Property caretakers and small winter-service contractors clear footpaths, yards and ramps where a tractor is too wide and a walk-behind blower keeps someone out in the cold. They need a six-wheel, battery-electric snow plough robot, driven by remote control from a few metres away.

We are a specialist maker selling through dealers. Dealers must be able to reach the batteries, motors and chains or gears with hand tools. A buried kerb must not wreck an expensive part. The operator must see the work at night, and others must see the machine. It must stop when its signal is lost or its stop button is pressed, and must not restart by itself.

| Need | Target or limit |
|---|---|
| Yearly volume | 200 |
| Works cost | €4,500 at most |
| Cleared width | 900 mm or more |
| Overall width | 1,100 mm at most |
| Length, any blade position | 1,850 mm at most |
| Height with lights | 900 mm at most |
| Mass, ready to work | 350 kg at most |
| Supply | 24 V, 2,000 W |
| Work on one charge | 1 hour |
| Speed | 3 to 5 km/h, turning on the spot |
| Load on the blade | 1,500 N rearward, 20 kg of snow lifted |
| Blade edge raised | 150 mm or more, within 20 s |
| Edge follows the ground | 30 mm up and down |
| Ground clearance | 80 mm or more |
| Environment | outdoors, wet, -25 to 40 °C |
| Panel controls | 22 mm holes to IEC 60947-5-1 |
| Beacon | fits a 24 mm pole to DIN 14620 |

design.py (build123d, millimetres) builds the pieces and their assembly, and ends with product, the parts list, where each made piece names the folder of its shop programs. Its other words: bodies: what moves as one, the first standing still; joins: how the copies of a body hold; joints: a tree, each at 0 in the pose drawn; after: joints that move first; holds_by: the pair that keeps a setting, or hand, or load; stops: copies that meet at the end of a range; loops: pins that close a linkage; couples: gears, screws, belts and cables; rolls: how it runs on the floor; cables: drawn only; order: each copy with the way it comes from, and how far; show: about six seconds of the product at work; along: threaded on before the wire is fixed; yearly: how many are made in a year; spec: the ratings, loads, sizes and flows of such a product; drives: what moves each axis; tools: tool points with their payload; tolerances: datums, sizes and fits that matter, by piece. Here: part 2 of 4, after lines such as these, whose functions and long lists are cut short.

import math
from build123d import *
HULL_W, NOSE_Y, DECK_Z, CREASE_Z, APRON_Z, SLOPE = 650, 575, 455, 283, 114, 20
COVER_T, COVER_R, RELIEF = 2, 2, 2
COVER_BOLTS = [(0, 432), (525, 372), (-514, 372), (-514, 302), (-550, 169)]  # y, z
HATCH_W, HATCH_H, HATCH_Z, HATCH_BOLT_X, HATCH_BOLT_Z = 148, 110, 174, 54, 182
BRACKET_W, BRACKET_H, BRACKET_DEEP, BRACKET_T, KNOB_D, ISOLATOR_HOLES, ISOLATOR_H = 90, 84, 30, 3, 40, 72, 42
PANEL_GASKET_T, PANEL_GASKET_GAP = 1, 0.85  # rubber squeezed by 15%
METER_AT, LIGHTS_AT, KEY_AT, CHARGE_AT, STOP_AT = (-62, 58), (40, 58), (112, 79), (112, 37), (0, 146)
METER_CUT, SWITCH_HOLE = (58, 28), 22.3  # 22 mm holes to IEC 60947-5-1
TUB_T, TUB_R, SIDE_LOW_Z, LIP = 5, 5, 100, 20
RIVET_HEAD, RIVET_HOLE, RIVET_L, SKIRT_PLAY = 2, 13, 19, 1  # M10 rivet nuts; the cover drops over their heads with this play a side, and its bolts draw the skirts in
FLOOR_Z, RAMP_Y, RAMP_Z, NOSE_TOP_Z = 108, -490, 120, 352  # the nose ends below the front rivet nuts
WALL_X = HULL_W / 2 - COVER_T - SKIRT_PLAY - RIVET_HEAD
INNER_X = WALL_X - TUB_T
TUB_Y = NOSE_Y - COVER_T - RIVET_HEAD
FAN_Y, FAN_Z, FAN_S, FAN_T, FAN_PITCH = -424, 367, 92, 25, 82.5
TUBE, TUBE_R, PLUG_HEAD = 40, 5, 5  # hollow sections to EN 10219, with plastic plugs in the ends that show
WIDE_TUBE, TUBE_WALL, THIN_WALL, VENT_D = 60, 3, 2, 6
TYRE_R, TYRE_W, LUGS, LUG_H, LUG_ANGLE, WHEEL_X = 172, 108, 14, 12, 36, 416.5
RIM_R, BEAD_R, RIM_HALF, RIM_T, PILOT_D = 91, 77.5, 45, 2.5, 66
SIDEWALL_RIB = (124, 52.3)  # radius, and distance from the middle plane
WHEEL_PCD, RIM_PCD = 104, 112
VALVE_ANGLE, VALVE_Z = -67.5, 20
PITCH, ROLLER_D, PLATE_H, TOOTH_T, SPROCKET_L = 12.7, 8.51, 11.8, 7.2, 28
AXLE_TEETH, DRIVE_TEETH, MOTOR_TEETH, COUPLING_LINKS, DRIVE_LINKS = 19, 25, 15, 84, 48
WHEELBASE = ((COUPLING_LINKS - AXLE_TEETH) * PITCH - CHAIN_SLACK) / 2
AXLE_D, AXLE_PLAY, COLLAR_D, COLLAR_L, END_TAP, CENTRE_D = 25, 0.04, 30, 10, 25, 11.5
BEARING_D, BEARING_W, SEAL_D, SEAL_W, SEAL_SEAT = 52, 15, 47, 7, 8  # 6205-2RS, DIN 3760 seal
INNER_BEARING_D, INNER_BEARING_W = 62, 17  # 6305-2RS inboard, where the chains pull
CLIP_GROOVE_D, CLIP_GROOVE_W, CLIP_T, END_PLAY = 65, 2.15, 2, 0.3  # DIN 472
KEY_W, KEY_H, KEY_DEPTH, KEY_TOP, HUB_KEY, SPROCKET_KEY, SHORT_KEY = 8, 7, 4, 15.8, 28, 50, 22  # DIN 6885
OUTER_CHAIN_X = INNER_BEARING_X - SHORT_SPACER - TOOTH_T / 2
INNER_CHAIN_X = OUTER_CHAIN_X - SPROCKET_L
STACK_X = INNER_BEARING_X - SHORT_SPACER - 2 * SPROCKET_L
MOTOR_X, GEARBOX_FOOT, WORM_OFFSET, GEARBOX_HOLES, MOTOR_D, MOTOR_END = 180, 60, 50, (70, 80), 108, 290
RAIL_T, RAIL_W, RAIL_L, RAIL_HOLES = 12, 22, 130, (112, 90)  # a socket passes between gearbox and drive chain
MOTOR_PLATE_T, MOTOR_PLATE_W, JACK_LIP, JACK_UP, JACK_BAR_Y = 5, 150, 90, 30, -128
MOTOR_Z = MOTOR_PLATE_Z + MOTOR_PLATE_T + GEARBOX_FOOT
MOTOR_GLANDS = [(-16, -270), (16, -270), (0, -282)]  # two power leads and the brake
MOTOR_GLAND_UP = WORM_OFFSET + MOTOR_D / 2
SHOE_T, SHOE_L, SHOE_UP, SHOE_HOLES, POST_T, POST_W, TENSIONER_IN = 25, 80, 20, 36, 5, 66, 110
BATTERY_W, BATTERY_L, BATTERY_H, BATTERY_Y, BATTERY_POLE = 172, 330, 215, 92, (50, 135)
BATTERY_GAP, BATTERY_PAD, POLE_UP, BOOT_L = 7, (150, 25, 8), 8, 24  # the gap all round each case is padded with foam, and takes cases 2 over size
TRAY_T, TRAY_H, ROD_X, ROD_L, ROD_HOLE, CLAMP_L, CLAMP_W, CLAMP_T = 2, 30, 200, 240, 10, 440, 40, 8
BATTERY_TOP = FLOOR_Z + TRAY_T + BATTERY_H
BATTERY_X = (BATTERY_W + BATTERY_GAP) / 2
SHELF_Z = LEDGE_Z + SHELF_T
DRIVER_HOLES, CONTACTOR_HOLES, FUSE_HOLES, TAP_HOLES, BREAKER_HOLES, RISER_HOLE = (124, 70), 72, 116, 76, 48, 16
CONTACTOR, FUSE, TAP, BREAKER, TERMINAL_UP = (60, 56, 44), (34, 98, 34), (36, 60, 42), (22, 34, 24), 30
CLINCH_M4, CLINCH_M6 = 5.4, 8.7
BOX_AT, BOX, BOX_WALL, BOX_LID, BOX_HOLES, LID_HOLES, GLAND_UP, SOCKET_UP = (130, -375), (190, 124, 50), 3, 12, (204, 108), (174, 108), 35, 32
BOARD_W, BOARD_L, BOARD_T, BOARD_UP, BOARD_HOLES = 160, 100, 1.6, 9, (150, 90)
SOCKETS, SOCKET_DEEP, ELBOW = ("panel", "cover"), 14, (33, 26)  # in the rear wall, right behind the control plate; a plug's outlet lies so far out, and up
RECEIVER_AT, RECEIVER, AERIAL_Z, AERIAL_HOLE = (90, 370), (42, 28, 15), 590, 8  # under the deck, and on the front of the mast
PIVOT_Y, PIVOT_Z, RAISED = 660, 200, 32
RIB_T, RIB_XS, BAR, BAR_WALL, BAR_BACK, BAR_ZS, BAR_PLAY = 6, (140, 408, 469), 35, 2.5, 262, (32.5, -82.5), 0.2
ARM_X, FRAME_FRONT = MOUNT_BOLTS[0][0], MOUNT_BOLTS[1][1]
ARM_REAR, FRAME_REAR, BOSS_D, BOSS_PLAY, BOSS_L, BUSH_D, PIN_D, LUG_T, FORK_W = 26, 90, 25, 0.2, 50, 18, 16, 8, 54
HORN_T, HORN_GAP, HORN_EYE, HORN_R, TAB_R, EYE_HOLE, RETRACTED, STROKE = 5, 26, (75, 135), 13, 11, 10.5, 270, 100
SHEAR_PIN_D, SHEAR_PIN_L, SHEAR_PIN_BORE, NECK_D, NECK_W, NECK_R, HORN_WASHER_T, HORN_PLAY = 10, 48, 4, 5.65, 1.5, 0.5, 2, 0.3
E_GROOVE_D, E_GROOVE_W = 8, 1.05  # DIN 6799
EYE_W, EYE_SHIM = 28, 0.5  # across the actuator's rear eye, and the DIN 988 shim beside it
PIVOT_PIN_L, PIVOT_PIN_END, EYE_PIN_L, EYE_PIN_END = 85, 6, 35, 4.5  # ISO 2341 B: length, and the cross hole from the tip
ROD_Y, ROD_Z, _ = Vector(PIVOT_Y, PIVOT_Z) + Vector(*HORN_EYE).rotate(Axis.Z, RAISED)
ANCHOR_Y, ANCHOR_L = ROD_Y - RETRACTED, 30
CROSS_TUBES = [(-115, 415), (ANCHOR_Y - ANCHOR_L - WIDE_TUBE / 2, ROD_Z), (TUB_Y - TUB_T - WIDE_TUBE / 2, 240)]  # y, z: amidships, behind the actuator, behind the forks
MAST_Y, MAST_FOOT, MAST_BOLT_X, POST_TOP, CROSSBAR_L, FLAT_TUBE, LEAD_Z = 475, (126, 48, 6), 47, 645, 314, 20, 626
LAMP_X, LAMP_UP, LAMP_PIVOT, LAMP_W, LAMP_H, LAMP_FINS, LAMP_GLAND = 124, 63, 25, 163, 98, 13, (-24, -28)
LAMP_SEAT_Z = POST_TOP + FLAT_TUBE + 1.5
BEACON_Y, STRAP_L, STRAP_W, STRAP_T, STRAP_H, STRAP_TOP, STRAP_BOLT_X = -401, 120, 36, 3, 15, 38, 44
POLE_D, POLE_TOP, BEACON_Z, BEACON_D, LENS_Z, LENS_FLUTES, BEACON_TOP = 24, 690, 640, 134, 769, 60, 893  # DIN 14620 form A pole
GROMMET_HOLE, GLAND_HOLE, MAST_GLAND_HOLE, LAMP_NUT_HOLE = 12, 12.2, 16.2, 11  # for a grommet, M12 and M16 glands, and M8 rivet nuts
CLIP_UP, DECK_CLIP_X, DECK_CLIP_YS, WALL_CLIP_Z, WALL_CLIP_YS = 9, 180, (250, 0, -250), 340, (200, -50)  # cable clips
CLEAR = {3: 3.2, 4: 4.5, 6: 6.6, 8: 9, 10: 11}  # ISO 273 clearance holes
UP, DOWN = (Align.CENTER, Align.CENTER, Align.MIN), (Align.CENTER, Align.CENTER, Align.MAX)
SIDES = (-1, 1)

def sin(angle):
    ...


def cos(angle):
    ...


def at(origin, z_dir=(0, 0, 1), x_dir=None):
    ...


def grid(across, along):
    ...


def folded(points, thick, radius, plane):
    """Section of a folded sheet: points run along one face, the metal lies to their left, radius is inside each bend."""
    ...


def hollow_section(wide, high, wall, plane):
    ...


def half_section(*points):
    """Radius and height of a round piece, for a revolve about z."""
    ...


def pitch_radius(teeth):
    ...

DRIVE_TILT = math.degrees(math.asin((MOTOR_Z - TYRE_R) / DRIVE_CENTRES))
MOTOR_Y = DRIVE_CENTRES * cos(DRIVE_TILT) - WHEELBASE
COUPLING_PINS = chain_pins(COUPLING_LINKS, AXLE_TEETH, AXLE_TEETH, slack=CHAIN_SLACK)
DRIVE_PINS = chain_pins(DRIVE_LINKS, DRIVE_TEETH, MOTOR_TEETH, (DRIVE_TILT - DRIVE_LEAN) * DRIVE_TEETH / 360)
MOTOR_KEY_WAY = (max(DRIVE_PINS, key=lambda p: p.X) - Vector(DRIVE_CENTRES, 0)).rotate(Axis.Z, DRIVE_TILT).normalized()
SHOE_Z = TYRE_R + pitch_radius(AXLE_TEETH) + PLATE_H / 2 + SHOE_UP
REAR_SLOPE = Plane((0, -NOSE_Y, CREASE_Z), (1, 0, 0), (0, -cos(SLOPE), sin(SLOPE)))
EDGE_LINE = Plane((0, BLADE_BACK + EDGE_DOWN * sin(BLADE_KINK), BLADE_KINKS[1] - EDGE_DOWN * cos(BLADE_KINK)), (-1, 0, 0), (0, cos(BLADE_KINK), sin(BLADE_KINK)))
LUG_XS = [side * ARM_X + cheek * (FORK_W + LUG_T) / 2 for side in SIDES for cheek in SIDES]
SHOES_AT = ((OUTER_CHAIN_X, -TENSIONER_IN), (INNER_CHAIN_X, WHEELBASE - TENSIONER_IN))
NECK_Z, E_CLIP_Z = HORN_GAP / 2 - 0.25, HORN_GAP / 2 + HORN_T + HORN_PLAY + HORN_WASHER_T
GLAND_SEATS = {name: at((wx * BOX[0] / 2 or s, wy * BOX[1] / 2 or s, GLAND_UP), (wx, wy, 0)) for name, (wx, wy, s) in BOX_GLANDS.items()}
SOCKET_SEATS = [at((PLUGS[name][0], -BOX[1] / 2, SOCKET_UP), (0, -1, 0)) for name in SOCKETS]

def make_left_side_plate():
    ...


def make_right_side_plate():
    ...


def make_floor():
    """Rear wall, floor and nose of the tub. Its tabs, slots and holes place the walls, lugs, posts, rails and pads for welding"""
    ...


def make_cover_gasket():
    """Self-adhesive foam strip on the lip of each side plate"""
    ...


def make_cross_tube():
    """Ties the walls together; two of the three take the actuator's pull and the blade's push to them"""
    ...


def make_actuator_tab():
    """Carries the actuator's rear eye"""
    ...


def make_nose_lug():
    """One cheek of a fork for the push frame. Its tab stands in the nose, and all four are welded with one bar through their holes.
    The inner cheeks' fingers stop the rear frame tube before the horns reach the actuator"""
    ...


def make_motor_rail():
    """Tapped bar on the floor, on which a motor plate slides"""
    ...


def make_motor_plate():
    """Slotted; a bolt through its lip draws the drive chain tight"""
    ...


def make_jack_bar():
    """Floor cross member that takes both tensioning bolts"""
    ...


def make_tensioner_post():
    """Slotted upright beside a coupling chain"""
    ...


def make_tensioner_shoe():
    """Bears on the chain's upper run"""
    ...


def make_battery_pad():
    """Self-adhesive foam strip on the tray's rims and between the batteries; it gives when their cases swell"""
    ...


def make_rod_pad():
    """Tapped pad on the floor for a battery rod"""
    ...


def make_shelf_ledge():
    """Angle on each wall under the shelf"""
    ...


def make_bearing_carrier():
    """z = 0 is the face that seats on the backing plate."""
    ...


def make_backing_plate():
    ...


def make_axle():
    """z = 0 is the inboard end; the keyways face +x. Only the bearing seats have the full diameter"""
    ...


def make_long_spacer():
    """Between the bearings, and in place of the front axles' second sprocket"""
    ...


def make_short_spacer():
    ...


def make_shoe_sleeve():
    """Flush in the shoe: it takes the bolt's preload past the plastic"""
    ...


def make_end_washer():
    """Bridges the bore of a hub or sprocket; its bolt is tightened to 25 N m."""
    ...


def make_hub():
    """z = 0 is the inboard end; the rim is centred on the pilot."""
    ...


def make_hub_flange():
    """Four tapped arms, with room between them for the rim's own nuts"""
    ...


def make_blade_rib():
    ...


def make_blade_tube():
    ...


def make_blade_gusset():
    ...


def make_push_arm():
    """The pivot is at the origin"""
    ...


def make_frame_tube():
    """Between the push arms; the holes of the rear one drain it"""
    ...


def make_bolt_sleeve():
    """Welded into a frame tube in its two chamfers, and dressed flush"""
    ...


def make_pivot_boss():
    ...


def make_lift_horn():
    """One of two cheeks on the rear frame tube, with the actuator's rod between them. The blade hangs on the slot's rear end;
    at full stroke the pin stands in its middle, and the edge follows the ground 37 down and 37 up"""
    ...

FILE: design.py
def make_mast_post():
    base = DECK_Z + MAST_FOOT[2]
    with BuildPart() as post:
        extrude(hollow_section(TUBE, TUBE, THIN_WALL, Plane.XY), POST_TOP - base)
        with Locations(at((-TUBE / 2, 0, LEAD_Z - base), (1, 0, 0))):
            Cylinder(GROMMET_HOLE / 2, 6, mode=Mode.SUBTRACT)
        with Locations(at((0, TUBE / 2, AERIAL_Z - base), (0, 1, 0))):
            Cylinder(AERIAL_HOLE / 2, 6, mode=Mode.SUBTRACT)
    return post.part


def make_crossbar():
    with BuildPart() as bar:
        extrude(hollow_section(TUBE, FLAT_TUBE, THIN_WALL, Plane.YZ), CROSSBAR_L / 2 - PLUG_HEAD, both=True)
        with GridLocations(2 * LAMP_X, 0, 2, 1):
            Cylinder(LAMP_NUT_HOLE / 2, FLAT_TUBE, align=UP, mode=Mode.SUBTRACT)
    return bar.part


def make_beacon_strap():
    rise = STRAP_H - STRAP_T
    half = [(STRAP_TOP / 2 - 2, rise), (STRAP_TOP / 2 - 2 + rise, 0), (STRAP_L / 2, 0)]
    with BuildPart() as strap:
        extrude(folded([(-x, z) for x, z in reversed(half)] + half, STRAP_T, STRAP_T, Plane.XZ), STRAP_W / 2, both=True)
        fillet(strap.edges().filter_by(Axis.Z), 3)
        Cylinder(POLE_D / 2 - THIN_WALL, STRAP_H, align=UP, mode=Mode.SUBTRACT)  # for the beacon's lead
        with GridLocations(2 * STRAP_BOLT_X, 0, 2, 1):
            Cylinder(CLEAR[8] / 2, STRAP_T, align=UP, mode=Mode.SUBTRACT)
    return strap.part


def make_beacon_pole():
    with BuildPart() as pole:
        with BuildSketch():
            Circle(POLE_D / 2)
            Circle(POLE_D / 2 - THIN_WALL, mode=Mode.SUBTRACT)
        extrude(amount=POLE_TOP - DECK_Z - STRAP_H)
    return pole.part


# ---------------------------------------------------------------- bought: wheels

def tyre_section(inset):
    """The carcass, or what lies inset within it."""
    crown, wide, foot = TYRE_R - LUG_H - inset, TYRE_W / 2 - 1 - inset, BEAD_R + (inset > 6) * 0.3
    with BuildSketch(Plane.XZ) as section:
        with BuildLine():
            Polyline((foot, 0), (foot, RIM_HALF - inset), (RIM_R + 0.5 + inset / 2, RIM_HALF - inset), (RIM_R + 1.5 + inset / 2, RIM_HALF + 4 - inset))
            ThreePointArc((RIM_R + 1.5 + inset / 2, RIM_HALF + 4 - inset), (118, wide), (crown - 13, wide - 10))
            ThreePointArc((crown - 13, wide - 10), (crown - 3.3, wide / 2 - 4), (crown, 0))
            mirror(about=Plane.XZ)
        make_face()
    return section.sketch


def make_tyre():
    half = TYRE_W / 2
    with BuildPart() as tread:  # what the lugs' tops lie on
        with BuildSketch(Plane.XZ):
            with BuildLine():
                Polyline((TYRE_R - 12, half - 2), (128, half - 2), (120, half - 7), (120, 7 - half), (128, 2 - half), (TYRE_R - 12, 2 - half))
                ThreePointArc((TYRE_R - 12, 2 - half), (TYRE_R, 0), (TYRE_R - 12, half - 2))
            make_face()
        revolve(axis=Axis.Z)
    with BuildPart() as lug:  # one bar of the chevron, from the crown back over the shoulder
        with BuildSketch(Plane((0, -21, 0), (1, 0, 0), (0, sin(LUG_ANGLE), cos(LUG_ANGLE)))):
            Polygon((112, -17), (TYRE_R + 1, -5), (TYRE_R + 1, 5), (112, 17), align=None)
        extrude(amount=TYRE_W)
        add(tread.part, mode=Mode.INTERSECT)
    with BuildPart() as tyre:
        revolve(tyre_section(0), Axis.Z)
        bars = [(Rot(0, 0, 180 * k / LUGS + 3) * lug.part).mirror(Plane.XY) for k in range(2 * LUGS)]
        add([bar.mirror(Plane.XY) if k % 2 else bar for k, bar in enumerate(bars)])
        with Locations(*[(0, 0, side * SIDEWALL_RIB[1]) for side in SIDES]):
            Torus(SIDEWALL_RIB[0], 1.3)
        with Locations(Rot(0, 0, 3)):
            Torus(TYRE_R - LUG_H - 0.2, 0.9)  # the mould's parting seam
        revolve(tyre_section(6), Axis.Z, mode=Mode.SUBTRACT)
    return tyre.part


def make_inner_tube():
    with BuildPart() as tube:
        revolve(tyre_section(6.3), Axis.Z)
        with Locations(Rot(0, 0, VALVE_ANGLE) * at((BEAD_R + 1, 0, VALVE_Z), (-1, 0, 0))):
            Cylinder(4, 16, align=UP)
        with Locations(Rot(0, 0, VALVE_ANGLE) * at((BEAD_R - 11, 0, VALVE_Z - 2))):
            Cylinder(4.5, 16, align=UP)  # bent valve with its cap
        with BuildSketch(Plane.XZ):
            with Locations((116, 0)):
                RectangleRounded(68, 56, 14)
        revolve(axis=Axis.Z, mode=Mode.SUBTRACT)
    return tube.part


def rim_half(valve):
    line = [(PILOT_D / 2 + 0.15, 0), (BEAD_R, 0), (BEAD_R, RIM_HALF), (RIM_R, RIM_HALF)]
    with BuildPart() as rim:
        revolve(folded(line, RIM_T, 1.5, Plane.XZ), Axis.Z)
        with Locations((0, 0, RIM_HALF + RIM_T)):
            Torus(RIM_R - 2.2, 2)  # rolled edge
        with PolarLocations(WHEEL_PCD / 2, 4):
            Cylinder(CLEAR[10] / 2, RIM_T, align=UP, mode=Mode.SUBTRACT)
        with PolarLocations(RIM_PCD / 2, 4, 45):
            Cylinder(CLEAR[8] / 2, RIM_T, align=UP, mode=Mode.SUBTRACT)
        if valve:
            with Locations(Rot(0, 0, VALVE_ANGLE) * at((BEAD_R, 0, VALVE_Z), (1, 0, 0))):
                Cylinder(5, 10, mode=Mode.SUBTRACT)
    return rim.part


def make_outer_rim():
    return rim_half(True)


def make_inner_rim():
    return rim_half(False)


# ---------------------------------------------------------------- bought: drive parts

def make_sprocket(teeth, hub):
    """ISO 606 teeth centred on z = 0; a gap, the keyway and the set screw face +x."""
    p, seat = pitch_radius(teeth), 0.505 * ROLLER_D
    tip, turn = p + 2.6, 70 - 45 / teeth
    end = (p - seat * cos(turn), seat * sin(turn))
    with BuildPart() as sprocket:
        with BuildSketch(Plane.XY.offset(-TOOTH_T / 2)):
            Circle(tip)
            with BuildSketch(mode=Mode.PRIVATE) as gap:
                with BuildLine():
                    ThreePointArc(end, (p - seat, 0), (end[0], -end[1]))
                    Polyline((end[0], -end[1]), (tip + 0.5, -end[1] - 2.4), (tip + 0.5, end[1] + 2.4), end)
                make_face()
            with PolarLocations(0, teeth):
                add(gap.sketch, mode=Mode.SUBTRACT)
        extrude(amount=TOOTH_T)
        with Locations((0, 0, -TOOTH_T / 2)):
            Cylinder(hub / 2, SPROCKET_L, align=UP)
            Cylinder(AXLE_D / 2, SPROCKET_L, align=UP, mode=Mode.SUBTRACT)
            Box(KEY_TOP, KEY_W, SPROCKET_L, align=(Align.MIN, Align.CENTER, Align.MIN), mode=Mode.SUBTRACT)
        with Locations(at((0, 0, SPROCKET_L / 2), (1, 0, 0))):
            Cylinder(3, hub, align=UP, mode=Mode.SUBTRACT)
    return sprocket.part


def make_chain(pins):
    """One closed loop: inner links with their rollers, outer links with their pins."""
    with BuildPart() as inner:
        with BuildSketch(Plane.XY.offset(3.9), Plane.XY.offset(-5.65)):
            SlotCenterToCenter(PITCH, PLATE_H)
        extrude(amount=1.75)
        with GridLocations(PITCH, 0, 2, 1):
            Cylinder(ROLLER_D / 2, 7.8)
    with BuildPart() as outer:
        with BuildSketch(Plane.XY.offset(5.7), Plane.XY.offset(-7.25)):
            SlotCenterToCenter(PITCH, PLATE_H - 1)
        extrude(amount=1.55)
        with GridLocations(PITCH, 0, 2, 1):
            Cylinder(2.22, 17)
    places = [Location((p + q) / 2, (0, 0, math.degrees(math.atan2(q.Y - p.Y, q.X - p.X)))) for p, q in zip(pins, pins[1:] + pins[:1])]
    with BuildPart() as chain:
        add([(inner, outer)[k % 2].part.moved(place) for k, place in enumerate(places)])
    return chain.part


def make_gearmotor():
    """Worm gearbox, brushed motor and brake; the output axis is x, the motor points to -y."""
    worm = Plane.XZ.shift_origin((0, 0, WORM_OFFSET))
    with BuildPart() as unit:
        with BuildSketch(Plane.YZ):
            with Locations((0, 12)):
                RectangleRounded(2 * GEARBOX_FOOT, 2 * GEARBOX_FOOT + 24, 10)
        extrude(amount=42.5, both=True)
        with Locations(*[(side * 42.5, 0, z) for side in SIDES for z in (50, 60, 70)]):
            Box(12, 96, 5, mode=Mode.SUBTRACT)  # cooling ribs
        Cylinder(42, 90, rotation=(0, 90, 0))
        for start, stop, diameter in ((-66, 72, 56), (72, 84, MOTOR_D + 6), (84, 226, MOTOR_D), (226, 250, MOTOR_D + 2), (250, MOTOR_END, MOTOR_D - 12)):
            with Locations(worm.offset(start).location):
                Cylinder(diameter / 2, stop - start, align=UP)
        with Locations(*[(x, y, MOTOR_GLAND_UP) for x, y in MOTOR_GLANDS]):
            Cylinder(5.5, 20, align=DOWN)
        Cylinder(AXLE_D / 2 + 0.05, 100, rotation=(0, 90, 0), mode=Mode.SUBTRACT)
        with Locations(*[(x, y, -GEARBOX_FOOT) for x, y in grid(*GEARBOX_HOLES)]):
            Cylinder(4, 18, align=UP, mode=Mode.SUBTRACT)
    return unit.part


def make_gearmotor_shaft():
    seat = STACK_X - MOTOR_X
    with BuildPart() as shaft:
        revolve(half_section((0, -48), (16, -48), (16, -45.2), (AXLE_D / 2, -45.2), (AXLE_D / 2, 45.2), (16, 45.2), (16, seat), (AXLE_D / 2, seat),
                             (AXLE_D / 2, seat + SPROCKET_L - 2), (AXLE_D / 2 - 1, seat + SPROCKET_L - 1), (5, seat + SPROCKET_L - 1), (5, seat), (0, seat)), Axis.Z)
        with BuildSketch(Plane.YZ.offset(AXLE_D / 2)):
            with Locations((0, seat + SPROCKET_L / 2)):
                SlotOverall(SHORT_KEY, KEY_W, rotation=90)
        extrude(amount=-KEY_DEPTH, mode=Mode.SUBTRACT)
    return shaft.part


def make_ring(outside, bore, high):
    """Washers and bearing rings."""
    with BuildPart() as ring:
        Cylinder(outside / 2, high, align=UP)
        Cylinder(bore / 2, high, align=UP, mode=Mode.SUBTRACT)
    return ring.part


def make_shaft_seal():
    r, big = COLLAR_D / 2, SEAL_D / 2
    with BuildPart() as seal:
        revolve(half_section((r, 0.3), (r + 1.5, 0), (big - 0.6, 0), (big, 0.7), (big, SEAL_W - 0.7), (big - 0.6, SEAL_W), (big - 2.4, SEAL_W), (big - 2.4, 2),
                             (r + 2.1, 2), (r + 2.4, SEAL_W - 0.4), (r + 1.6, SEAL_W - 0.4), (r, 5), (r + 1.4, 2), (r, 0.7)), Axis.Z)
    return seal.part


def make_circlip():
    with BuildPart() as clip:
        with BuildSketch():
            Circle(CLIP_GROOVE_D / 2)
            with Locations((0, -1.1)):
                Circle(CLIP_GROOVE_D / 2 - 4.4, mode=Mode.SUBTRACT)
            with Locations(*[(side * 7.2, -27.3) for side in SIDES]):
                Circle(3)
                Circle(1.25, mode=Mode.SUBTRACT)
            Rectangle(8.1, CLIP_GROOVE_D, align=(Align.CENTER, Align.MAX), mode=Mode.SUBTRACT)
        extrude(amount=CLIP_T)
    return clip.part


def make_key(length):
    """Along x, with its underside on z = 0."""
    with BuildPart() as key:
        with BuildSketch():
            SlotOverall(length, KEY_W)
        extrude(amount=KEY_H)
        chamfer(key.faces().sort_by(Axis.Z)[0].edges() + key.faces().sort_by(Axis.Z)[-1].edges(), 0.3)
    return key.part


def make_actuator_housing():
    """The rear pin lies along y at the origin, the rod points to +z, the motor lies at -x."""
    with BuildPart() as housing:
        with BuildSketch(Plane.XY.offset(18)):
            with Locations((-23, 0)):
                SlotCenterToCenter(46, 52)
        extrude(amount=45)
        fillet(housing.edges().group_by(Axis.Z)[0] + housing.edges().group_by(Axis.Z)[-1], 2.5)
        Box(28, EYE_W, 20, align=UP)
        Cylinder(14, EYE_W, rotation=(90, 0, 0))
        Cylinder(5.1, 30, rotation=(90, 0, 0), mode=Mode.SUBTRACT)
        with Locations((0, 0, -2)):
            Box(40, 6.2, 28, mode=Mode.SUBTRACT)
        with Locations((-46, 0, 7)):
            Cylinder(5, 12, align=UP)  # cable gland
        revolve(half_section((12.65, 63), (19, 63), (19, RETRACTED - 36), (20.5, RETRACTED - 36), (20.5, RETRACTED - 22), (12.65, RETRACTED - 22)), Axis.Z)
    return housing.part


def make_actuator_motor():
    with BuildPart() as motor:
        with Locations((-46, 0, 63)):
            Cylinder(21, 92, align=UP)
        fillet(motor.edges().group_by(Axis.Z)[-1], 3)
    return motor.part


def make_actuator_rod():
    with BuildPart() as rod:
        revolve(half_section((0, 63), (12.5, 63), (12.5, RETRACTED + 10.5), (10.5, RETRACTED + 12.5), (0, RETRACTED + 12.5)), Axis.Z)
        with Locations((0, 0, RETRACTED)):
            Cylinder(5.1, 30, rotation=(90, 0, 0), mode=Mode.SUBTRACT)
        with Locations((0, 0, RETRACTED + 2)):
            Box(30, 6.2, 25, mode=Mode.SUBTRACT)
    return rod.part


def make_pivot_bush():
    with BuildPart() as bush:
        revolve(half_section((PIN_D / 2 + 0.04, -16), (BUSH_D / 2 - 0.4, -16), (BUSH_D / 2, -15.2), (BUSH_D / 2, 0), (12, 0), (12, 1), (PIN_D / 2 + 0.04, 1)), Axis.Z)
    return bush.part


# ---------------------------------------------------------------- bought: fasteners

THREAD = {3: 0.5, 4: 0.7, 6: 1, 8: 1.25, 10: 1.5}
FLANGE_HEADS = {6: (10, 6.6, 14.2), 8: (13, 8.1, 18), 10: (15, 9.2, 22.3)}  # DIN 6921 and 6923: across flats, bolt head's height, flange


def make_flange_bolt(d, length):
    flats, high, flange = FLANGE_HEADS[d]
    with BuildPart() as bolt:
        with BuildSketch():
            RegularPolygon(flats / 2, 6, major_radius=False)
        extrude(amount=high)
        revolve(half_section((0, -length), (d / 2 - 0.6, -length), (d / 2, 0.6 - length), (d / 2, 0), (flange / 2, 0), (flange / 2, 0.15 * d), (0.6 * flats, 0.25 * d), (0, 0.25 * d)), Axis.Z)
    return bolt.part


def make_flange_nut(d, collar=0):
    """collar: the height of a DIN 6926 nut's nylon ring."""
    flats, _, flange = FLANGE_HEADS[d]
    with BuildPart() as nut:
        with BuildSketch():
            RegularPolygon(flats / 2, 6, major_radius=False)
        extrude(amount=d)
        revolve(half_section((0, 0), (flange / 2, 0), (flange / 2, 0.15 * d), (0.6 * flats, 0.25 * d), (0, 0.25 * d)), Axis.Z)
        Cylinder(0.48 * flats, d + collar, align=UP)
        Cylinder(d / 2, d + collar, align=UP, mode=Mode.SUBTRACT)
    return nut.part


def make_hex_bolt(d, length, flats, high):
    with BuildPart() as bolt:
        with BuildSketch():
            RegularPolygon(flats / 2, 6, major_radius=False)
        extrude(amount=high)
        Cylinder(d / 2, length, align=DOWN)
    return bolt.part


def make_hex_nut(d, flats, high):
    with BuildPart() as nut:
        with BuildSketch():
            RegularPolygon(flats / 2, 6, major_radius=False)
            Circle(d / 2, mode=Mode.SUBTRACT)
        extrude(amount=high)
    return nut.part


def make_m6_lock_nut():
    """ISO 10511, with its nylon ring toward +z."""
    with BuildPart() as nut:
        add(make_hex_nut(6, 10, 5.2))
        revolve(half_section((3, 5.2), (4.7, 5.2), (4.7, 6.3), (4, 7), (3, 7)), Axis.Z)
    return nut.part


def make_weld_nut():
    """DIN 929 M10; the pilot points to -z."""
    with BuildPart() as nut:
        add(make_hex_nut(10, 17, 8))
        revolve(half_section((5, 0), (5, -1.15), (6.25, -1.15), (6.25, 0)), Axis.Z)
    return nut.part


def make_pan_screw(d, length):
    head, high = {3: (5.6, 2.4), 4: (8, 3.1)}[d]
    with BuildPart() as screw:
        revolve(half_section((0, -length), (d / 2, -length), (d / 2, 0), (head / 2, 0), (head / 2, 0.45 * high), (0.3 * head, high), (0, high)), Axis.Z)
        with Locations(Pos(0, 0, high), Location((0, 0, high), (0, 0, 90))):
            Box(0.5 * head, 0.2 * d, high, mode=Mode.SUBTRACT)
    return screw.part


def make_stud(d, length):
    """Set screws and threaded rod."""
    with BuildPart() as stud:
        Cylinder(d / 2, length, align=DOWN)
    return stud.part


def make_rivet_nut(d, body, head, head_t, length, sheet):
    """As set, with its bulb behind the sheet."""
    bulb = body / 2 + 2
    with BuildPart() as nut:
        revolve(half_section((d / 2, -length), (body / 2, -length), (body / 2, -sheet - 2), (bulb, -sheet - 2), (bulb, -sheet), (body / 2, -sheet), (body / 2, 0),
                             (head / 2, 0), (head / 2, head_t), (d / 2 + 0.15, head_t), (d / 2 + 0.15, d - length), (d / 2, d - length)), Axis.Z)
    return nut.part


def make_clinch_nut(d, shank, body, high):
    with BuildPart() as nut:
        revolve(half_section((d / 2, -0.9), (shank / 2, -0.9), (shank / 2, 0), (body / 2, 0), (body / 2, high), (d / 2, high)), Axis.Z)
    return nut.part


def make_clevis_pin(d, length, head, high, hole, end):
    with BuildPart() as pin:
        revolve(half_section((0, -length), (d / 2 - 1, -length), (d / 2, 2 - length), (d / 2, 0), (head / 2, 0), (head / 2, high - 1), (head / 2 - 1, high), (0, high)), Axis.Z)
        with Locations((0, 0, end - length)):
            Cylinder(hole / 2, 2 * d, rotation=(90, 0, 0), mode=Mode.SUBTRACT)
    return pin.part


def make_split_pin(hole, wire, eye_w, short_leg, pin):
    """ISO 1234, as fitted: drawn into the cross hole, whose mouth is at z = 0, with the legs opened tight behind the pin."""
    gap, turn, sunk = 0.01 * wire, 60, 1
    r, h = (eye_w - wire) / 2 + gap, 2 * hole - eye_w / 2
    r_foot = (h * h + gap * gap - r * r) / (2 * (r - gap))
    x, z = (r_foot + gap) * r / (r_foot + r), r_foot * h / (r_foot + r) - sunk
    with BuildPart() as split_pin:
        for side, length in ((1, short_leg + hole), (-1, short_leg)):
            with BuildSketch(Plane.XY.offset(-sunk)) as section:  # half-round wire, the flat inside
                Circle(wire / 2)
                with Locations((side * (gap - wire), 0)):
                    Rectangle(2 * wire, 2 * wire, mode=Mode.SUBTRACT)
            bent, tail = (side * (gap + wire - wire * cos(turn)), sunk - pin - wire * sin(turn)), length - pin - wire * math.radians(turn)
            with BuildLine(Plane.XZ) as leg:
                Line((side * gap, -sunk), (side * gap, sunk - pin))
                TangentArc((side * gap, sunk - pin), bent, tangent=(0, -1))
                Line(bent, (bent[0] + side * tail * sin(turn), bent[1] - tail * cos(turn)))
            sweep(section.sketch, path=leg.line)
        with BuildLine(Plane.XZ) as eye_line:
            foot = TangentArc((-gap, -sunk), (-x, z), tangent=(0, 1))
            eye = TangentArc((-x, z), (x, z), tangent=foot % 1)
            TangentArc((x, z), (gap, -sunk), tangent=eye % 1)
        sweep(section.sketch, path=eye_line.line)
    return split_pin.part


def make_e_clip():
    """Open toward +x."""
    with BuildPart() as clip:
        add(make_ring(16, E_GROOVE_D, 1))
        Box(E_GROOVE_D, 7, 2, align=(Align.MIN, Align.CENTER, Align.CENTER), mode=Mode.SUBTRACT)
    return clip.part


def make_grommet(hole, sheet):
    r = hole / 2
    with BuildPart() as grommet:
        revolve(half_section((r - 2, -sheet - 2), (r - 0.5, -sheet - 2), (r + 0.8, -sheet), (r, -sheet), (r, 0), (r + 2, 0), (r + 1.2, 2), (r - 2, 2)), Axis.Z)
    return grommet.part


def make_cable_gland(d, bore):
    """Its sealing ring lies on z = 0, and the entry thread points to -z."""
    r = d / 2
    with BuildPart() as gland:
        revolve(half_section((0, -8), (r, -8), (r, 0), (r + 1.5, 0), (r + 1.5, 1), (r + 0.2, 1), (r + 0.2, 6), (r + 1.2, 6), (r + 1.2, 15), (r - 1.3, 21), (0, 21)), Axis.Z)
        with BuildSketch(Plane.XY.offset(1), Plane.XY.offset(9)):
            RegularPolygon(r + 1.5, 6, major_radius=False)
        extrude(amount=4)
        Cylinder(bore / 2, 50, mode=Mode.SUBTRACT)
    return gland.part


def make_tube_plug(wide, high, wall):
    """The head stands on z = 0, and the ribs grip inside the tube; they are drawn as fitted, 0.1 proud"""
    bore = (wide - 2 * wall, high - 2 * wall)
    with BuildPart() as plug:
        with BuildSketch():
            RectangleRounded(wide, high, TUBE_R)
        extrude(amount=PLUG_HEAD)
        fillet(plug.faces().sort_by(Axis.Z)[-1].edges(), 2)
        with BuildSketch(*[Plane.XY.offset(-3 * k) for k in range(1, 5)]):
            RectangleRounded(bore[0] + 0.2, bore[1] + 0.2, TUBE_R - wall + 0.1)
        extrude(amount=1)
        for inset, mode in ((1.2, Mode.ADD), (2.8, Mode.SUBTRACT)):
            with BuildSketch():
                RectangleRounded(bore[0] - 2 * inset, bore[1] - 2 * inset, 1.3)
            extrude(amount=-13, mode=mode)
    return plug.part


def make_cable_clip():
    """The cables lie along y, and go in through the slit."""
    with BuildPart() as clip:
        Box(20, 20, 2.5, align=UP)
        with Locations(at((0, 0, CLIP_UP), (0, 1, 0))):
            Cylinder(7, 10)
            Cylinder(5.2, 10, mode=Mode.SUBTRACT)
        with Locations((0, 0, CLIP_UP)):
            Box(2, 10, 8, align=UP, mode=Mode.SUBTRACT)
    return clip.part


# ---------------------------------------------------------------- bought: lamps, beacon and controls

def lamp_outline(inset, y):
    """An oval with squared ends, across the lamp at y."""
    w, h = LAMP_W / 2 - inset, LAMP_H / 2 - inset
    with BuildSketch(Plane.XZ.offset(-y)) as outline:
        Polygon((w, -0.38 * h), (w, 0.38 * h), (0.6 * w, h), (-0.6 * w, h), (-w, 0.38 * h), (-w, -0.38 * h), (-0.6 * w, -h), (0.6 * w, -h), align=None)
        fillet(outline.vertices().filter_by(lambda v: abs(v.Y) > 0.9 * h), 0.7 * h)
        fillet(outline.vertices().filter_by(lambda v: abs(v.X) > 0.99 * w), 3)
    return outline.sketch


def make_lamp_housing():
    """Die-cast, with upright fins behind; it shines toward +y and tilts about the lug below."""
    with BuildPart() as fins:
        loft([lamp_outline(2, 8), lamp_outline(5, -8), lamp_outline(15, -22)], ruled=True)
        with BuildSketch():
            with GridLocations(9.5, 0, LAMP_FINS, 1):
                Rectangle(3.5, 100)
        extrude(amount=LAMP_H, both=True, mode=Mode.INTERSECT)
    with BuildPart() as housing:
        extrude(lamp_outline(0, 8), 20, dir=(0, 1, 0))
        loft([lamp_outline(8, 8), lamp_outline(20, -13)], ruled=True)
        add(fins.part)
        with Locations(*[(x, 8, z) for x, z in grid(LAMP_W - 20, 20)]):
            Box(16, 18, 3)
        with Locations(at((60, 0, 4), (0, -1, 0))):
            Cylinder(8, 22, align=UP)  # breather
        with Locations(at((0, 0, LAMP_GLAND[1]), (0, -1, 0))):
            Cylinder(7, -LAMP_GLAND[0], align=UP)
        with Locations((0, 0, -LAMP_UP)):
            Box(30, 16, 24, align=UP)
            Cylinder(8, 30, rotation=(0, 90, 0))
            Cylinder(CLEAR[6] / 2, 30, rotation=(0, 90, 0), mode=Mode.SUBTRACT)
        extrude(lamp_outline(7, 24), 4, dir=(0, 1, 0), mode=Mode.SUBTRACT)
    return housing.part


def make_lamp_lens():
    with BuildPart() as lens:
        extrude(lamp_outline(7.1, 24), 3, dir=(0, 1, 0))
    return lens.part


def make_lamp_bracket():
    with BuildPart() as bracket:
        extrude(folded([(-17.5, LAMP_PIVOT + 9), (-17.5, 0), (17.5, 0), (17.5, LAMP_PIVOT + 9)], 2.5, 2, Plane.XZ), 12, both=True)
        fillet(bracket.edges().filter_by(Axis.X).group_by(Axis.Z)[-1], 8)
        Cylinder(CLEAR[8] / 2, 6, mode=Mode.SUBTRACT)
        with Locations((0, 0, LAMP_PIVOT)):
            Cylinder(CLEAR[6] / 2, 40, rotation=(0, 90, 0), mode=Mode.SUBTRACT)
    return bracket.part


def make_beacon_base():
    """Slit socket, rubber bellows and bowl; z = 0 is the socket's mouth."""
    top, r, socket = LENS_Z - BEACON_Z, BEACON_D / 2, POLE_TOP - BEACON_Z
    with BuildPart() as base:
        with BuildSketch(Plane.XZ):
            with BuildLine():
                Polyline((0, top), (0, socket + 3), (POLE_D / 2, socket + 3), (POLE_D / 2, 0), (15, 0), (15, 28), (18.5, 29), (18.5, 40), (21, 41), (21, 53), (17, 55))
                for z in (55, 65):
                    ThreePointArc((17, z), (21, z + 5), (17, z + 10))
                Polyline((17, 75), (22, 78), (20, 82), (26, 84), (30, 90), (30, 95), (54, 95))
                ThreePointArc((54, 95), (64, 110), (r, top))
                Polyline((r, top), (r - 2.5, top), (r - 2.5, top + 3), (r - 1.7, top + 3), (r - 3, top + 6), (r - 8, top + 6), (r - 8, top), (0, top))  # bead for the lens
            make_face()
        revolve(axis=Axis.Z)
        with Locations((21, 0, 14)):
            Box(14, 16, 20)
        with Locations((25, 0, 14)):
            Cylinder(10.5, 16, rotation=(90, 0, 0))
        with Locations((24, 0, 14)):
            Cylinder(CLEAR[6] / 2, 30, rotation=(90, 0, 0), mode=Mode.SUBTRACT)
        Box(40, 2, 27, align=(Align.MIN, Align.CENTER, Align.MIN), mode=Mode.SUBTRACT)
    return base.part


def make_beacon_lens():
    r, high = BEACON_D / 2, BEACON_TOP - LENS_Z
    rings = [p for k in range(8) for p in ((r - 4 - 1.7 * k, 44 + 5.8 * k), (r - 3.9 - 1.7 * k, 47 + 5.8 * k))]
    with BuildPart() as lens:
        with BuildSketch(Plane.XZ):
            with BuildLine():
                Polyline((r - 2.5, 0), (r, 0), (r - 0.5, 27), (r - 2, 28), (r - 2.4, 32), (r - 2.1, 35), (r - 3.3, 38), (r - 3, 41), *rings, (r - 18, 90))
                ThreePointArc((r - 18, 90), (31, high - 10), (0, high))
                Line((0, high), (0, high - 2.5))
                ThreePointArc((0, high - 2.5), (29.5, high - 12), (r - 20.5, 89))
                Polyline((r - 20.5, 89), (r - 6.5, 43), (r - 1.7, 4), (r - 1.7, 3), (r - 2.5, 3), (r - 2.5, 0))
            make_face()
        revolve(axis=Axis.Z)
        with Locations((0, 0, 14)), PolarLocations(r - 0.4, LENS_FLUTES):
            Box(1.4, 2.5, 20)
    return lens.part


def make_beacon_tower():
    """The column of LEDs on its reflector."""
    with BuildPart() as tower:
        Cylinder(BEACON_D / 2 - 8, 22, align=UP)
        with BuildSketch():
            RegularPolygon(20, 8)
        extrude(amount=92)
        with Locations(*[Rot(0, 0, 22.5 + 45 * k) * Pos(18.5, 0, z) for k in range(8) for z in (40, 58, 76)]):
            Box(3, 5, 5)
    return tower.part


def make_pole_socket():
    """The two-pole contact insert in the top of the pole"""
    with BuildPart() as socket:
        Cylinder(POLE_D / 2 - THIN_WALL + 0.35, 25, align=DOWN)
        Cylinder(POLE_D / 2 - 0.5, 3, align=UP)
    return socket.part


def make_pole_cap():
    """Rubber collar with a tether and the cap that shuts the pole when the beacon is off."""
    cap = Location((8, -38, 32), (8, 16, 0))
    with BuildPart() as rubber:
        revolve(half_section((POLE_D / 2 - 0.4, 0), (16, 0), (16, 3), (14.5, 4), (17, 5), (17, 15), (POLE_D / 2 - 0.4, 15)), Axis.Z)
        with BuildLine() as tether:
            Spline((-15, -3, 8), (-22, -10, 16), (-17, -24, 31), (-6, -35, 36))
        with BuildSketch(Plane(tether.line @ 0, z_dir=tether.line % 0)):
            Circle(2.2)
        sweep(path=tether.line)
        with Locations(cap):
            Cylinder(20, 3)
            Cone(9, 16, 11, align=DOWN)
            Cone(14, 9, 8, align=UP)
    return rubber.part


def make_stop_body():
    with BuildPart() as body:
        revolve(half_section((0, -20), (9.2, -20), (10, -18), (9.4, -18), (9.4, -14), (11, -14), (11, 0), (14.75, 0), (14.75, 10), (13.5, 11), (9.2, 11), (9.2, 5), (0, 5)), Axis.Z)
    return body.part


def make_stop_contacts():
    """Clips on behind the button"""
    with BuildPart() as block:
        with Locations((0, 0, -14)):
            Box(29.5, 29.5, 8, align=DOWN)
            with GridLocations(10, 0, 2, 1):
                Box(9.7, 38, 39, align=DOWN)
        revolve(half_section((0, -20), (10.1, -20), (10.1, -18), (9.5, -18), (9.5, -14), (0, -14)), Axis.Z, mode=Mode.SUBTRACT)
    return block.part


def make_stop_head():
    with BuildPart() as head:
        with Locations((0, 0, 18)):
            Cylinder(19.5, 14, align=UP)
        fillet(head.edges().group_by(Axis.Z)[-1], 4)
        with Locations((0, 0, 5)):
            Cylinder(9.1, 14, align=UP)
        with Locations((0, 0, 22)), PolarLocations(20, 16):
            Cylinder(1.3, 8, mode=Mode.SUBTRACT)  # grip for the twist release
    return head.part


def snap_in(bezel, cut, high, deep):
    """A panel instrument: bezel in front, and a body with two catches behind a 2 mm plate."""
    with BuildPart() as unit:
        with BuildSketch():
            RectangleRounded(*bezel, 2)
        extrude(amount=high)
        chamfer(unit.faces().sort_by(Axis.Z)[-1].edges(), 0.8)
        Box(cut[0] - 0.3, cut[1] - 0.3, deep, align=DOWN)
        with BuildSketch(Plane.YZ):
            Polygon((cut[1] / 2 - 0.2, -COVER_T), (cut[1] / 2 - 0.2, -10), (cut[1] / 2 + 0.5, -COVER_T - 0.1), align=None)
            mirror(about=Plane.YZ)
        extrude(amount=4, both=True)
    return unit.part


def make_meter():
    with BuildPart() as meter:
        add(snap_in((62, 33), METER_CUT, 3, 16))
        with Locations((0, 1, 3)):
            Box(43, 12, 3, align=DOWN, mode=Mode.SUBTRACT)
        with Locations((0, -10, 3), (13, -10, 3)):
            Cylinder(2.5, 1.2)
    return meter.part


def make_meter_display():
    with BuildPart() as display:
        with Locations((0, 1, 0)):
            Box(43, 12, 2.6, align=UP)
    return display.part


def make_lighting_switch():
    """The button is drawn as one with its body"""
    with BuildPart() as switch:
        revolve(half_section((0, -20), (10.5, -20), (11, -19), (11, 0), (15, 0), (15, 2.5), (13.5, 4), (9.5, 4), (9.5, 7), (8.5, 8), (0, 8)), Axis.Z)
        with Locations((0, -6, -20), (0, 6, -20)):
            Box(6.3, 0.8, 8, align=DOWN)
    return switch.part


def make_key_switch():
    with BuildPart() as switch:
        revolve(half_section((0, -34), (10.5, -34), (11, -16), (11, 0), (15.5, 0), (15.5, 4), (13.5, 5), (13.5, 12), (14.5, 13), (14.5, 20), (12, 23), (7, 23), (7, 21), (0, 21)), Axis.Z)
        with Locations((0, 0, 21)):
            Box(2, 8, 20, align=DOWN, mode=Mode.SUBTRACT)
        with Locations((0, 0, 1)):
            Box(2, 10, 3, align=UP, mode=Mode.SUBTRACT)
    return switch.part


def make_ignition_key():
    with BuildPart() as key:
        with Locations((0, 0, 1)):
            Box(2, 8, 26, align=UP)
            Box(2, 10, 3, align=UP)
        with BuildSketch(Plane.YZ):
            with Locations((0, 35)):
                RectangleRounded(22, 20, 7)
            with Locations((0, 40)):
                Circle(2.5, mode=Mode.SUBTRACT)
        extrude(amount=2, both=True)
    return key.part


def make_key_ring():
    with BuildPart() as ring:
        with Locations(at((0, -9.2, 46.9), (0, 0.6, 0.8))):
            Torus(10, 0.8)
    return ring.part


def make_charge_socket():
    """Two-pole, under its screw cap."""
    with BuildPart() as socket:
        revolve(half_section((0, -24), (10, -24), (11, -14), (11, 0), (15, 0), (15, 2.5), (13.5, 4), (0, 4)), Axis.Z)
    return socket.part


def make_label():
    with BuildPart() as label:
        with BuildSketch():
            RectangleRounded(43, 19, 2)
        extrude(amount=0.5)
    return label.part


# ---------------------------------------------------------------- bought: electrics

def make_fan_frame():
    with BuildPart() as frame:
        with BuildSketch(Plane.XY, Plane.XY.offset(FAN_T - 4)):
            RectangleRounded(FAN_S, FAN_S, 4)
        extrude(amount=4)
        with GridLocations(FAN_PITCH, FAN_PITCH, 2, 2):
            Cylinder(4.4, FAN_T, align=UP)
            Cylinder(2.15, FAN_T, align=UP, mode=Mode.SUBTRACT)
        Cylinder(FAN_S / 2 - 0.2, FAN_T, align=UP)
        Cylinder(FAN_S / 2 - 1.9, FAN_T, align=UP, mode=Mode.SUBTRACT)
        Cylinder(18.5, 3, align=UP)
        for turn in (0, 90):
            Box(FAN_S - 2, 4, 3, rotation=(0, 0, turn), align=UP)
    return frame.part


def make_fan_rotor():
    with BuildPart() as rotor:
        with Locations((0, 0, 3)):
            Cylinder(18.5, FAN_T - 4, align=UP)
        with Locations((0, 0, 14)), PolarLocations(28, 7):
            Box(26, 22, 1.2, rotation=(45, 0, 0))
    return rotor.part


def make_battery():
    with BuildPart() as battery:
        with BuildSketch():
            RectangleRounded(BATTERY_W, BATTERY_L, 6)
        extrude(amount=BATTERY_H)
        chamfer(battery.faces().sort_by(Axis.Z)[0].edges(), 2)
        with BuildSketch(Plane.XY.offset(BATTERY_H - 27)):  # seam of the lid
            RectangleRounded(BATTERY_W, BATTERY_L, 6)
            RectangleRounded(BATTERY_W - 2, BATTERY_L - 2, 5, mode=Mode.SUBTRACT)
        extrude(amount=2, mode=Mode.SUBTRACT)
        with Locations(*[(-BATTERY_POLE[0], side * BATTERY_POLE[1], BATTERY_H) for side in SIDES]):
            Cylinder(10, 5, align=UP)
            with Locations((0, 0, 5)):
                Cylinder(7, 7, align=UP)  # terminal bolt on the cable's lug
    return battery.part


def flanged_case(wide, deep, high, holes, foot):
    """A case on a 3 mm foot with holes for M4."""
    with BuildPart() as case:
        with BuildSketch():
            RectangleRounded(*foot, 3)
            with Locations(*holes):
                Circle(CLEAR[4] / 2, mode=Mode.SUBTRACT)
        extrude(amount=3)
        with BuildSketch():
            RectangleRounded(wide, deep, 3)
        extrude(amount=high)
    return case.part


DRIVER_POLES = {"left A": (-42, -32), "left B": (-26, -32), "right A": (26, -32), "right B": (42, -32), "minus": (-12, 32), "plus": (12, 32), "signal": (42, 32)}


def make_motor_driver():
    with BuildPart() as driver:
        add(flanged_case(106, 90, 22, grid(*DRIVER_HOLES), (DRIVER_HOLES[0] + 12, 90)))
        with Locations((0, 0, 22)):
            with GridLocations(0, 7, 1, 7):
                Box(100, 2, 22, align=UP)  # heat sink, its fins along the draught
        with Locations(*[(x, y, 22) for x, y in DRIVER_POLES.values()]):
            Box(13, 13, 14, align=UP)
    return driver.part


def make_covered_unit(size, holes):
    """Contactor, fuse holder or breaker, with its studs under an insulating cover; the foot lies along y."""
    with BuildPart() as unit:
        add(flanged_case(*size, [(0, side * holes / 2) for side in SIDES], (min(size[0], 30), holes + 12)))
        with BuildSketch(Plane.XY.offset(size[2] / 2)):  # the cover's seam
            RectangleRounded(*size[:2], 3)
            RectangleRounded(size[0] - 2, size[1] - 2, 2, mode=Mode.SUBTRACT)
        extrude(amount=1, mode=Mode.SUBTRACT)
    return unit.part


def make_isolator():
    """The knob points to -z, through the bracket."""
    with BuildPart() as isolator:
        add(flanged_case(56, 56, ISOLATOR_H, [(side * ISOLATOR_HOLES / 2, 0) for side in SIDES], (ISOLATOR_HOLES + 12, 56)))
        Cylinder(KNOB_D / 2, 10, align=DOWN)
        Box(10, KNOB_D - 4, BRACKET_DEEP, align=DOWN)
    return isolator.part


def make_pole_boot():
    """Pushed over a battery's post; the cable leaves along -y."""
    spout = at((0, 0, POLE_UP), (0, -1, 0))
    with BuildPart() as boot:
        Cylinder(13, 19, align=UP)
        fillet(boot.edges().group_by(Axis.Z)[-1], 3)
        with Locations(spout):
            Cylinder(7.5, BOOT_L, align=UP)
            Cylinder(5.2, BOOT_L, align=UP, mode=Mode.SUBTRACT)
        Cylinder(9.7, 16, align=UP, mode=Mode.SUBTRACT)
    return boot.part

def make_control_box():
    """Supplied with its holes cut; brass inserts take the screws of board and lid."""
    wide, deep, high = BOX
    with BuildPart() as box:
        add(flanged_case(*BOX, grid(*BOX_HOLES), (BOX_HOLES[0] + 14, deep)))
        with BuildSketch(Plane.XY.offset(BOX_WALL)):
            Rectangle(wide - 2 * BOX_WALL, deep - 2 * BOX_WALL)
            with GridLocations(*LID_HOLES, 2, 2):
                RectangleRounded(12, 12, 3, mode=Mode.SUBTRACT)
        extrude(amount=high, mode=Mode.SUBTRACT)
        with Locations((0, 0, BOARD_UP)), GridLocations(*BOARD_HOLES, 2, 2):
            Cylinder(3.5, BOARD_UP, align=DOWN)
            Cylinder(1.5, 6, align=DOWN, mode=Mode.SUBTRACT)
        with Locations((0, 0, high)), GridLocations(*LID_HOLES, 2, 2):
            Cylinder(2, 10, align=DOWN, mode=Mode.SUBTRACT)
        for seats, hole in ((GLAND_SEATS.values(), GLAND_HOLE), (SOCKET_SEATS, SWITCH_HOLE)):
            with Locations(*seats):
                Cylinder(hole / 2, BOX_WALL, align=DOWN, mode=Mode.SUBTRACT)
    return box.part


def make_control_box_lid():
    """Its gasket lies in a groove of the rim and isn't drawn"""
    with BuildPart() as lid:
        with BuildSketch():
            RectangleRounded(*BOX[:2], 3)
        extrude(amount=BOX_LID)
        with BuildSketch():
            Rectangle(BOX[0] - 2 * BOX_WALL, BOX[1] - 2 * BOX_WALL)
            with GridLocations(*LID_HOLES, 2, 2):
                RectangleRounded(12, 12, 3, mode=Mode.SUBTRACT)
        extrude(amount=BOX_LID - BOX_WALL, mode=Mode.SUBTRACT)
        with GridLocations(*LID_HOLES, 2, 2):
            Cylinder(CLEAR[4] / 2, BOX_LID, align=UP, mode=Mode.SUBTRACT)
    return lid.part


def make_box_socket(key_turn):
    """Bulkhead socket. Panel and cover have different numbers of poles, and their keyways lie at different angles."""
    with BuildPart() as socket:
        revolve(half_section((0, -SOCKET_DEEP), (11, -SOCKET_DEEP), (11, 0), (14, 0), (14, 3), (10, 3), (10, 15), (8, 15), (8, 5), (0, 5)), Axis.Z)
        with Locations(Rot(0, 0, key_turn) * Pos(0, 8, 5)):
            Box(3, 2, 10, align=UP, mode=Mode.SUBTRACT)
    return socket.part


def make_box_plug(key_turn):
    """Elbow plug with its outlet toward +y; the coupling ring is drawn as one with it"""
    out, up = ELBOW
    with BuildPart() as plug:
        revolve(half_section((0, 5), (7.9, 5), (7.9, 15), (10, 15), (10, 4), (14, 4), (14, 22), (11, 23), (11, out + 7), (8, out + 10), (0, out + 10)), Axis.Z)
        with Locations(at((0, 0, out), (0, 1, 0))):
            Cylinder(8, up, align=UP)
        with Locations(Rot(0, 0, key_turn) * Pos(0, 7.8, 6)):
            Box(2.6, 2, 9, align=UP)
    return plug.part


def make_receiver():
    with BuildPart() as receiver:
        with BuildSketch():
            RectangleRounded(*RECEIVER[:2], 3)
        extrude(amount=RECEIVER[2])
    return receiver.part


def make_aerial():
    """A blade on an adhesive pad; its lead leaves by a sleeve at the back."""
    with BuildPart() as aerial:
        with BuildSketch():
            SlotOverall(90, 24, rotation=90)
        extrude(amount=10)
        fillet(aerial.faces().sort_by(Axis.Z)[-1].edges(), 4)
        Cylinder(AERIAL_HOLE / 2 - 0.2, 4, align=DOWN)
    return aerial.part


# ---------------------------------------------------------------- places

AXLES = [(side, row) for side in SIDES for row in (-1, 0, 1)]  # left rear, middle and front, then the right ones
AXLE_NAMES = [f"{side} {row} wheel" for side in ("left", "right") for row in ("rear", "middle", "front")]
SEATS = [at((0, row * WHEELBASE, TYRE_R), (side, 0, 0), (0, side, 0)) for side, row in AXLES]  # z runs outward from the middle
SHAFTS = [at((0, row * WHEELBASE, TYRE_R), (side, 0, 0), (0, 0, 1 if row else -1)) for side, row in AXLES]  # x points to the key
CHAINED = [shaft for shaft, (_, row) in zip(SHAFTS, AXLES) if row < 1]
WHEELS = [at((side * WHEEL_X, row * WHEELBASE, TYRE_R), (side, 0, 0), (0, 0, 1)) for side, row in AXLES]
MOTORS = [Pos(side * MOTOR_X, MOTOR_Y, MOTOR_Z) for side in SIDES]
OUTPUTS = [at((0, MOTOR_Y, MOTOR_Z), (side, 0, 0), (0, MOTOR_KEY_WAY.X, MOTOR_KEY_WAY.Y)) for side in SIDES]
OUTER_ROW, INNER_ROW = at((0, 0, OUTER_CHAIN_X), (0, 0, -1)), at((0, 0, INNER_CHAIN_X), (0, 0, -1))
AXLE_SPROCKETS = [SHAFTS[k + n] * row for k in (0, 3) for n, row in ((0, OUTER_ROW), (1, OUTER_ROW), (1, INNER_ROW), (2, INNER_ROW))]
DRIVE_SPROCKETS, MOTOR_SPROCKETS = [SHAFTS[k] * INNER_ROW for k in (0, 3)], [output * INNER_ROW for output in OUTPUTS]
COUPLING_CHAINS = [at((side * x, y, TYRE_R), (way, 0, 0)) for side in SIDES for x, y, way in ((OUTER_CHAIN_X, -WHEELBASE, 1), (INNER_CHAIN_X, 0, -1))]
DRIVE_CHAINS = [at((side * INNER_CHAIN_X, -WHEELBASE, TYRE_R), (1, 0, 0)) * Rot(0, 0, DRIVE_TILT) for side in SIDES]
TENSIONERS = [at((side * (x - SHOE_T / 2), y, SHOE_Z), (side, 0, 0), (0, side, 0)) for side in SIDES for x, y in SHOES_AT]
WALL_NUTS = [*[at((side * WALL_X, y, z), (side, 0, 0)) for side in SIDES for y, z in COVER_BOLTS], *[at((side * HATCH_BOLT_X, -TUB_Y, HATCH_BOLT_Z), (0, -1, 0)) for side in SIDES]]
FANS = [at((side * INNER_X, FAN_Y, FAN_Z), (-side, 0, 0)) for side in SIDES]
BLOWING = [FANS[0] * Location((0, 0, FAN_T), (180, 0, 0)), FANS[1]]  # the left fan blows in, the right one out
BATTERIES = [Location((side * BATTERY_X, BATTERY_Y, FLOOR_Z + TRAY_T), (0, 0, 90 - 90 * side)) for side in SIDES]
POLE_X = BATTERY_X - BATTERY_POLE[0]
PAD_Z = FLOOR_Z + TRAY_H - 1 - BATTERY_PAD[1] / 2
BATTERY_PADS = [*[at((side * (BATTERY_X + BATTERY_W / 2 + BATTERY_GAP), BATTERY_Y, PAD_Z), (-side, 0, 0)) for side in SIDES],
                *[at((x, BATTERY_Y + y, PAD_Z), (0, -y, 0)) for x, y in grid(2 * BATTERY_X, BATTERY_L + 2 * BATTERY_GAP)], at((-BATTERY_GAP / 2, BATTERY_Y, FLOOR_Z + BATTERY_H / 2), (1, 0, 0))]
BOOTS = [Location((side * POLE_X, BATTERY_Y + end * BATTERY_POLE[1], BATTERY_TOP), (0, 0, -90 * side * (end > 0))) for end in SIDES for side in SIDES]  # minus, plus, and the link's two ends
ISOLATOR = at((0, TUB_T + BRACKET_DEEP - TUB_Y, HATCH_BOLT_Z), (0, 1, 0))
CONTROL_BOX = Pos(*BOX_AT, SHELF_Z)
BLADE = Location((0, PIVOT_Y, PIVOT_Z), (RAISED, 0, 0))
EDGE = BLADE * EDGE_LINE.location
ACTUATOR = at((0, ANCHOR_Y, ROD_Z), (0, 1, 0), (0, 0, 1))
PIVOT_PINS = [at((side * (ARM_X + FORK_W / 2 + LUG_T), PIVOT_Y, PIVOT_Z), (side, 0, 0), (0, side, 0)) for side in SIDES]
EYE_PIN, SHEAR_PIN = at((EYE_W / 2, ANCHOR_Y, ROD_Z), (1, 0, 0)), at((0, ROD_Y, ROD_Z), (1, 0, 0))
SHEAR_ENDS = [at((side * E_CLIP_Z, ROD_Y, ROD_Z), (side, 0, 0), (0, 0, -1)) for side in SIDES]
SLOPE_FACE = REAR_SLOPE.location
PANEL_BACK = SLOPE_FACE * Pos(0, 0, -COVER_T)
PLATE_FACE, PLATE_BACK = SLOPE_FACE * Pos(0, 0, PANEL_GASKET_GAP), PANEL_BACK * Pos(0, 0, PANEL_GASKET_GAP)
STOP = SLOPE_FACE * Pos(*STOP_AT, 1)
LAMPS = [Pos(side * LAMP_X, MAST_Y, LAMP_SEAT_Z + LAMP_PIVOT + LAMP_UP) for side in SIDES]
UNDER_DECK = DECK_Z - COVER_T
KEY_SEAT = at((AXLE_D / 2 - KEY_DEPTH, 0, 0), (1, 0, 0), (0, 0, 1))
FLIP = Rot(180, 0, 0)

if __name__ == "__main__":
    m8_16, m8_20, m8_25, m8_30, m8_40 = [make_flange_bolt(8, length) for length in (16, 20, 25, 30, 40)]
    m6_16, m10_16, m10_25, m10_60 = [make_flange_bolt(*size) for size in ((6, 16), (10, 16), (10, 25), (10, 60))]
    m8_nut, m8_lock_nut, m10_nut, m6_nut, weld_nut = make_flange_nut(8), make_flange_nut(8, 1.4), make_flange_nut(10), make_m6_lock_nut(), make_weld_nut()
    end_bolt, end_washer, set_screw = make_hex_bolt(10, 25, 16, 6.4), make_end_washer(), make_stud(6, 8)
    inner_ring, outer_ring = make_ring(33.6, AXLE_D, BEARING_W), make_ring(BEARING_D, 34.1, BEARING_W)
    inboard_inner_ring, inboard_outer_ring = make_ring(36.6, AXLE_D, INNER_BEARING_W), make_ring(INNER_BEARING_D, 37.1, INNER_BEARING_W)
    cross_tube, nose_lug, rail, post, shoe, pad, ledge = make_cross_tube(), make_nose_lug(), make_motor_rail(), make_tensioner_post(), make_tensioner_shoe(), make_rod_pad(), make_shelf_ledge()
    carrier, backing, axle, seal, circlip, hub, hub_flange = make_bearing_carrier(), make_backing_plate(), make_axle(), make_shaft_seal(), make_circlip(), make_hub(), make_hub_flange()
    long_spacer, short_spacer, hub_key, sprocket_key, short_key = make_long_spacer(), make_short_spacer(), make_key(HUB_KEY), make_key(SPROCKET_KEY), make_key(SHORT_KEY)
    tyre, inner_tube, outer_rim, inner_rim = make_tyre(), make_inner_tube(), make_outer_rim(), make_inner_rim()
    axle_sprocket, drive_sprocket, motor_sprocket = make_sprocket(AXLE_TEETH, 60), make_sprocket(DRIVE_TEETH, 70), make_sprocket(MOTOR_TEETH, 45)
    coupling_chain, drive_chain = make_chain(COUPLING_PINS), make_chain(DRIVE_PINS)
    gearmotor, output_shaft, motor_plate, battery, rod = make_gearmotor(), make_gearmotor_shaft(), make_motor_plate(), make_battery(), make_stud(8, ROD_L)
    rib, blade_tube, gusset, arm, frame_tube, boss, bush = make_blade_rib(), make_blade_tube(), make_blade_gusset(), make_push_arm(), make_frame_tube(), make_pivot_boss(), make_pivot_bush()
    bolt_sleeve, shoe_sleeve, cable_clip, gland, gland_nut = make_bolt_sleeve(), make_shoe_sleeve(), make_cable_clip(), make_cable_gland(12, 7), make_hex_nut(12, 18, 5)
    horn, horn_washer, e_clip, boot, battery_pad, breaker = make_lift_horn(), make_ring(20, 10.5, HORN_WASHER_T), make_e_clip(), make_pole_boot(), make_battery_pad(), make_covered_unit(BREAKER, BREAKER_HOLES)
    blade_plug, crossbar_plug = make_tube_plug(BAR, BAR, BAR_WALL), make_tube_plug(TUBE, FLAT_TUBE, THIN_WALL)
    pivot_pin, pivot_washer, pivot_split = make_clevis_pin(PIN_D, PIVOT_PIN_L, 25, 4.5, 4, PIVOT_PIN_END), make_ring(30, 17, 3), make_split_pin(4, 3.6, 7.1, 25, PIN_D)
    eye_pin, eye_washer, eye_split = make_clevis_pin(10, EYE_PIN_L, 18, 4, 3.2, EYE_PIN_END), make_ring(16, 10.1, EYE_SHIM), make_split_pin(3.2, 2.8, 5.6, 20, 10)
    wall_nut, lamp_nut, m4_clinch, m6_clinch = make_rivet_nut(10, 12.9, 19, RIVET_HEAD, RIVET_L, TUB_T), make_rivet_nut(8, 10.9, 16, 1.5, 13, THIN_WALL), make_clinch_nut(4, CLINCH_M4, 7.9, 2), make_clinch_nut(6, CLINCH_M6, 11, 4)
    m4_10, m4_20, m4_40, m3_6, m4_nut = make_pan_screw(4, 10), make_pan_screw(4, 20), make_pan_screw(4, 40), make_pan_screw(3, 6), make_hex_nut(4, 7, 5)
    lamp, lamp_lens, lamp_bracket, lamp_pivot = make_lamp_housing(), make_lamp_lens(), make_lamp_bracket(), make_hex_bolt(6, 45, 10, 4)
    fan_frame, fan_rotor, gasket, label, panel_nut = make_fan_frame(), make_fan_rotor(), make_cover_gasket(), make_label(), make_hex_nut(22, 26, 5)
    assembly = Compound(children=[
        make_floor(),  # Floor-1
        make_left_side_plate(),  # Left side plate-1
        make_right_side_plate(),  # Right side plate-1
        *[Pos(0, y, z) * cross_tube for y, z in CROSS_TUBES],  # Cross tube
        Pos(0, ANCHOR_Y, ROD_Z) * make_actuator_tab(),  # Actuator tab-1
        *[Pos(x, PIVOT_Y, PIVOT_Z) * nose_lug for x in LUG_XS],  # Nose lug
        *[Pos(side * MOTOR_X + s * RAIL_HOLES[0] / 2, MOTOR_Y, FLOOR_Z) * rail for side in SIDES for s in SIDES],  # Motor rail
        Pos(0, JACK_BAR_Y, FLOOR_Z) * make_jack_bar(),  # Jack bar-1
        *[place * Pos(0, 0, -POST_T) * post for place in TENSIONERS],  # Tensioner post
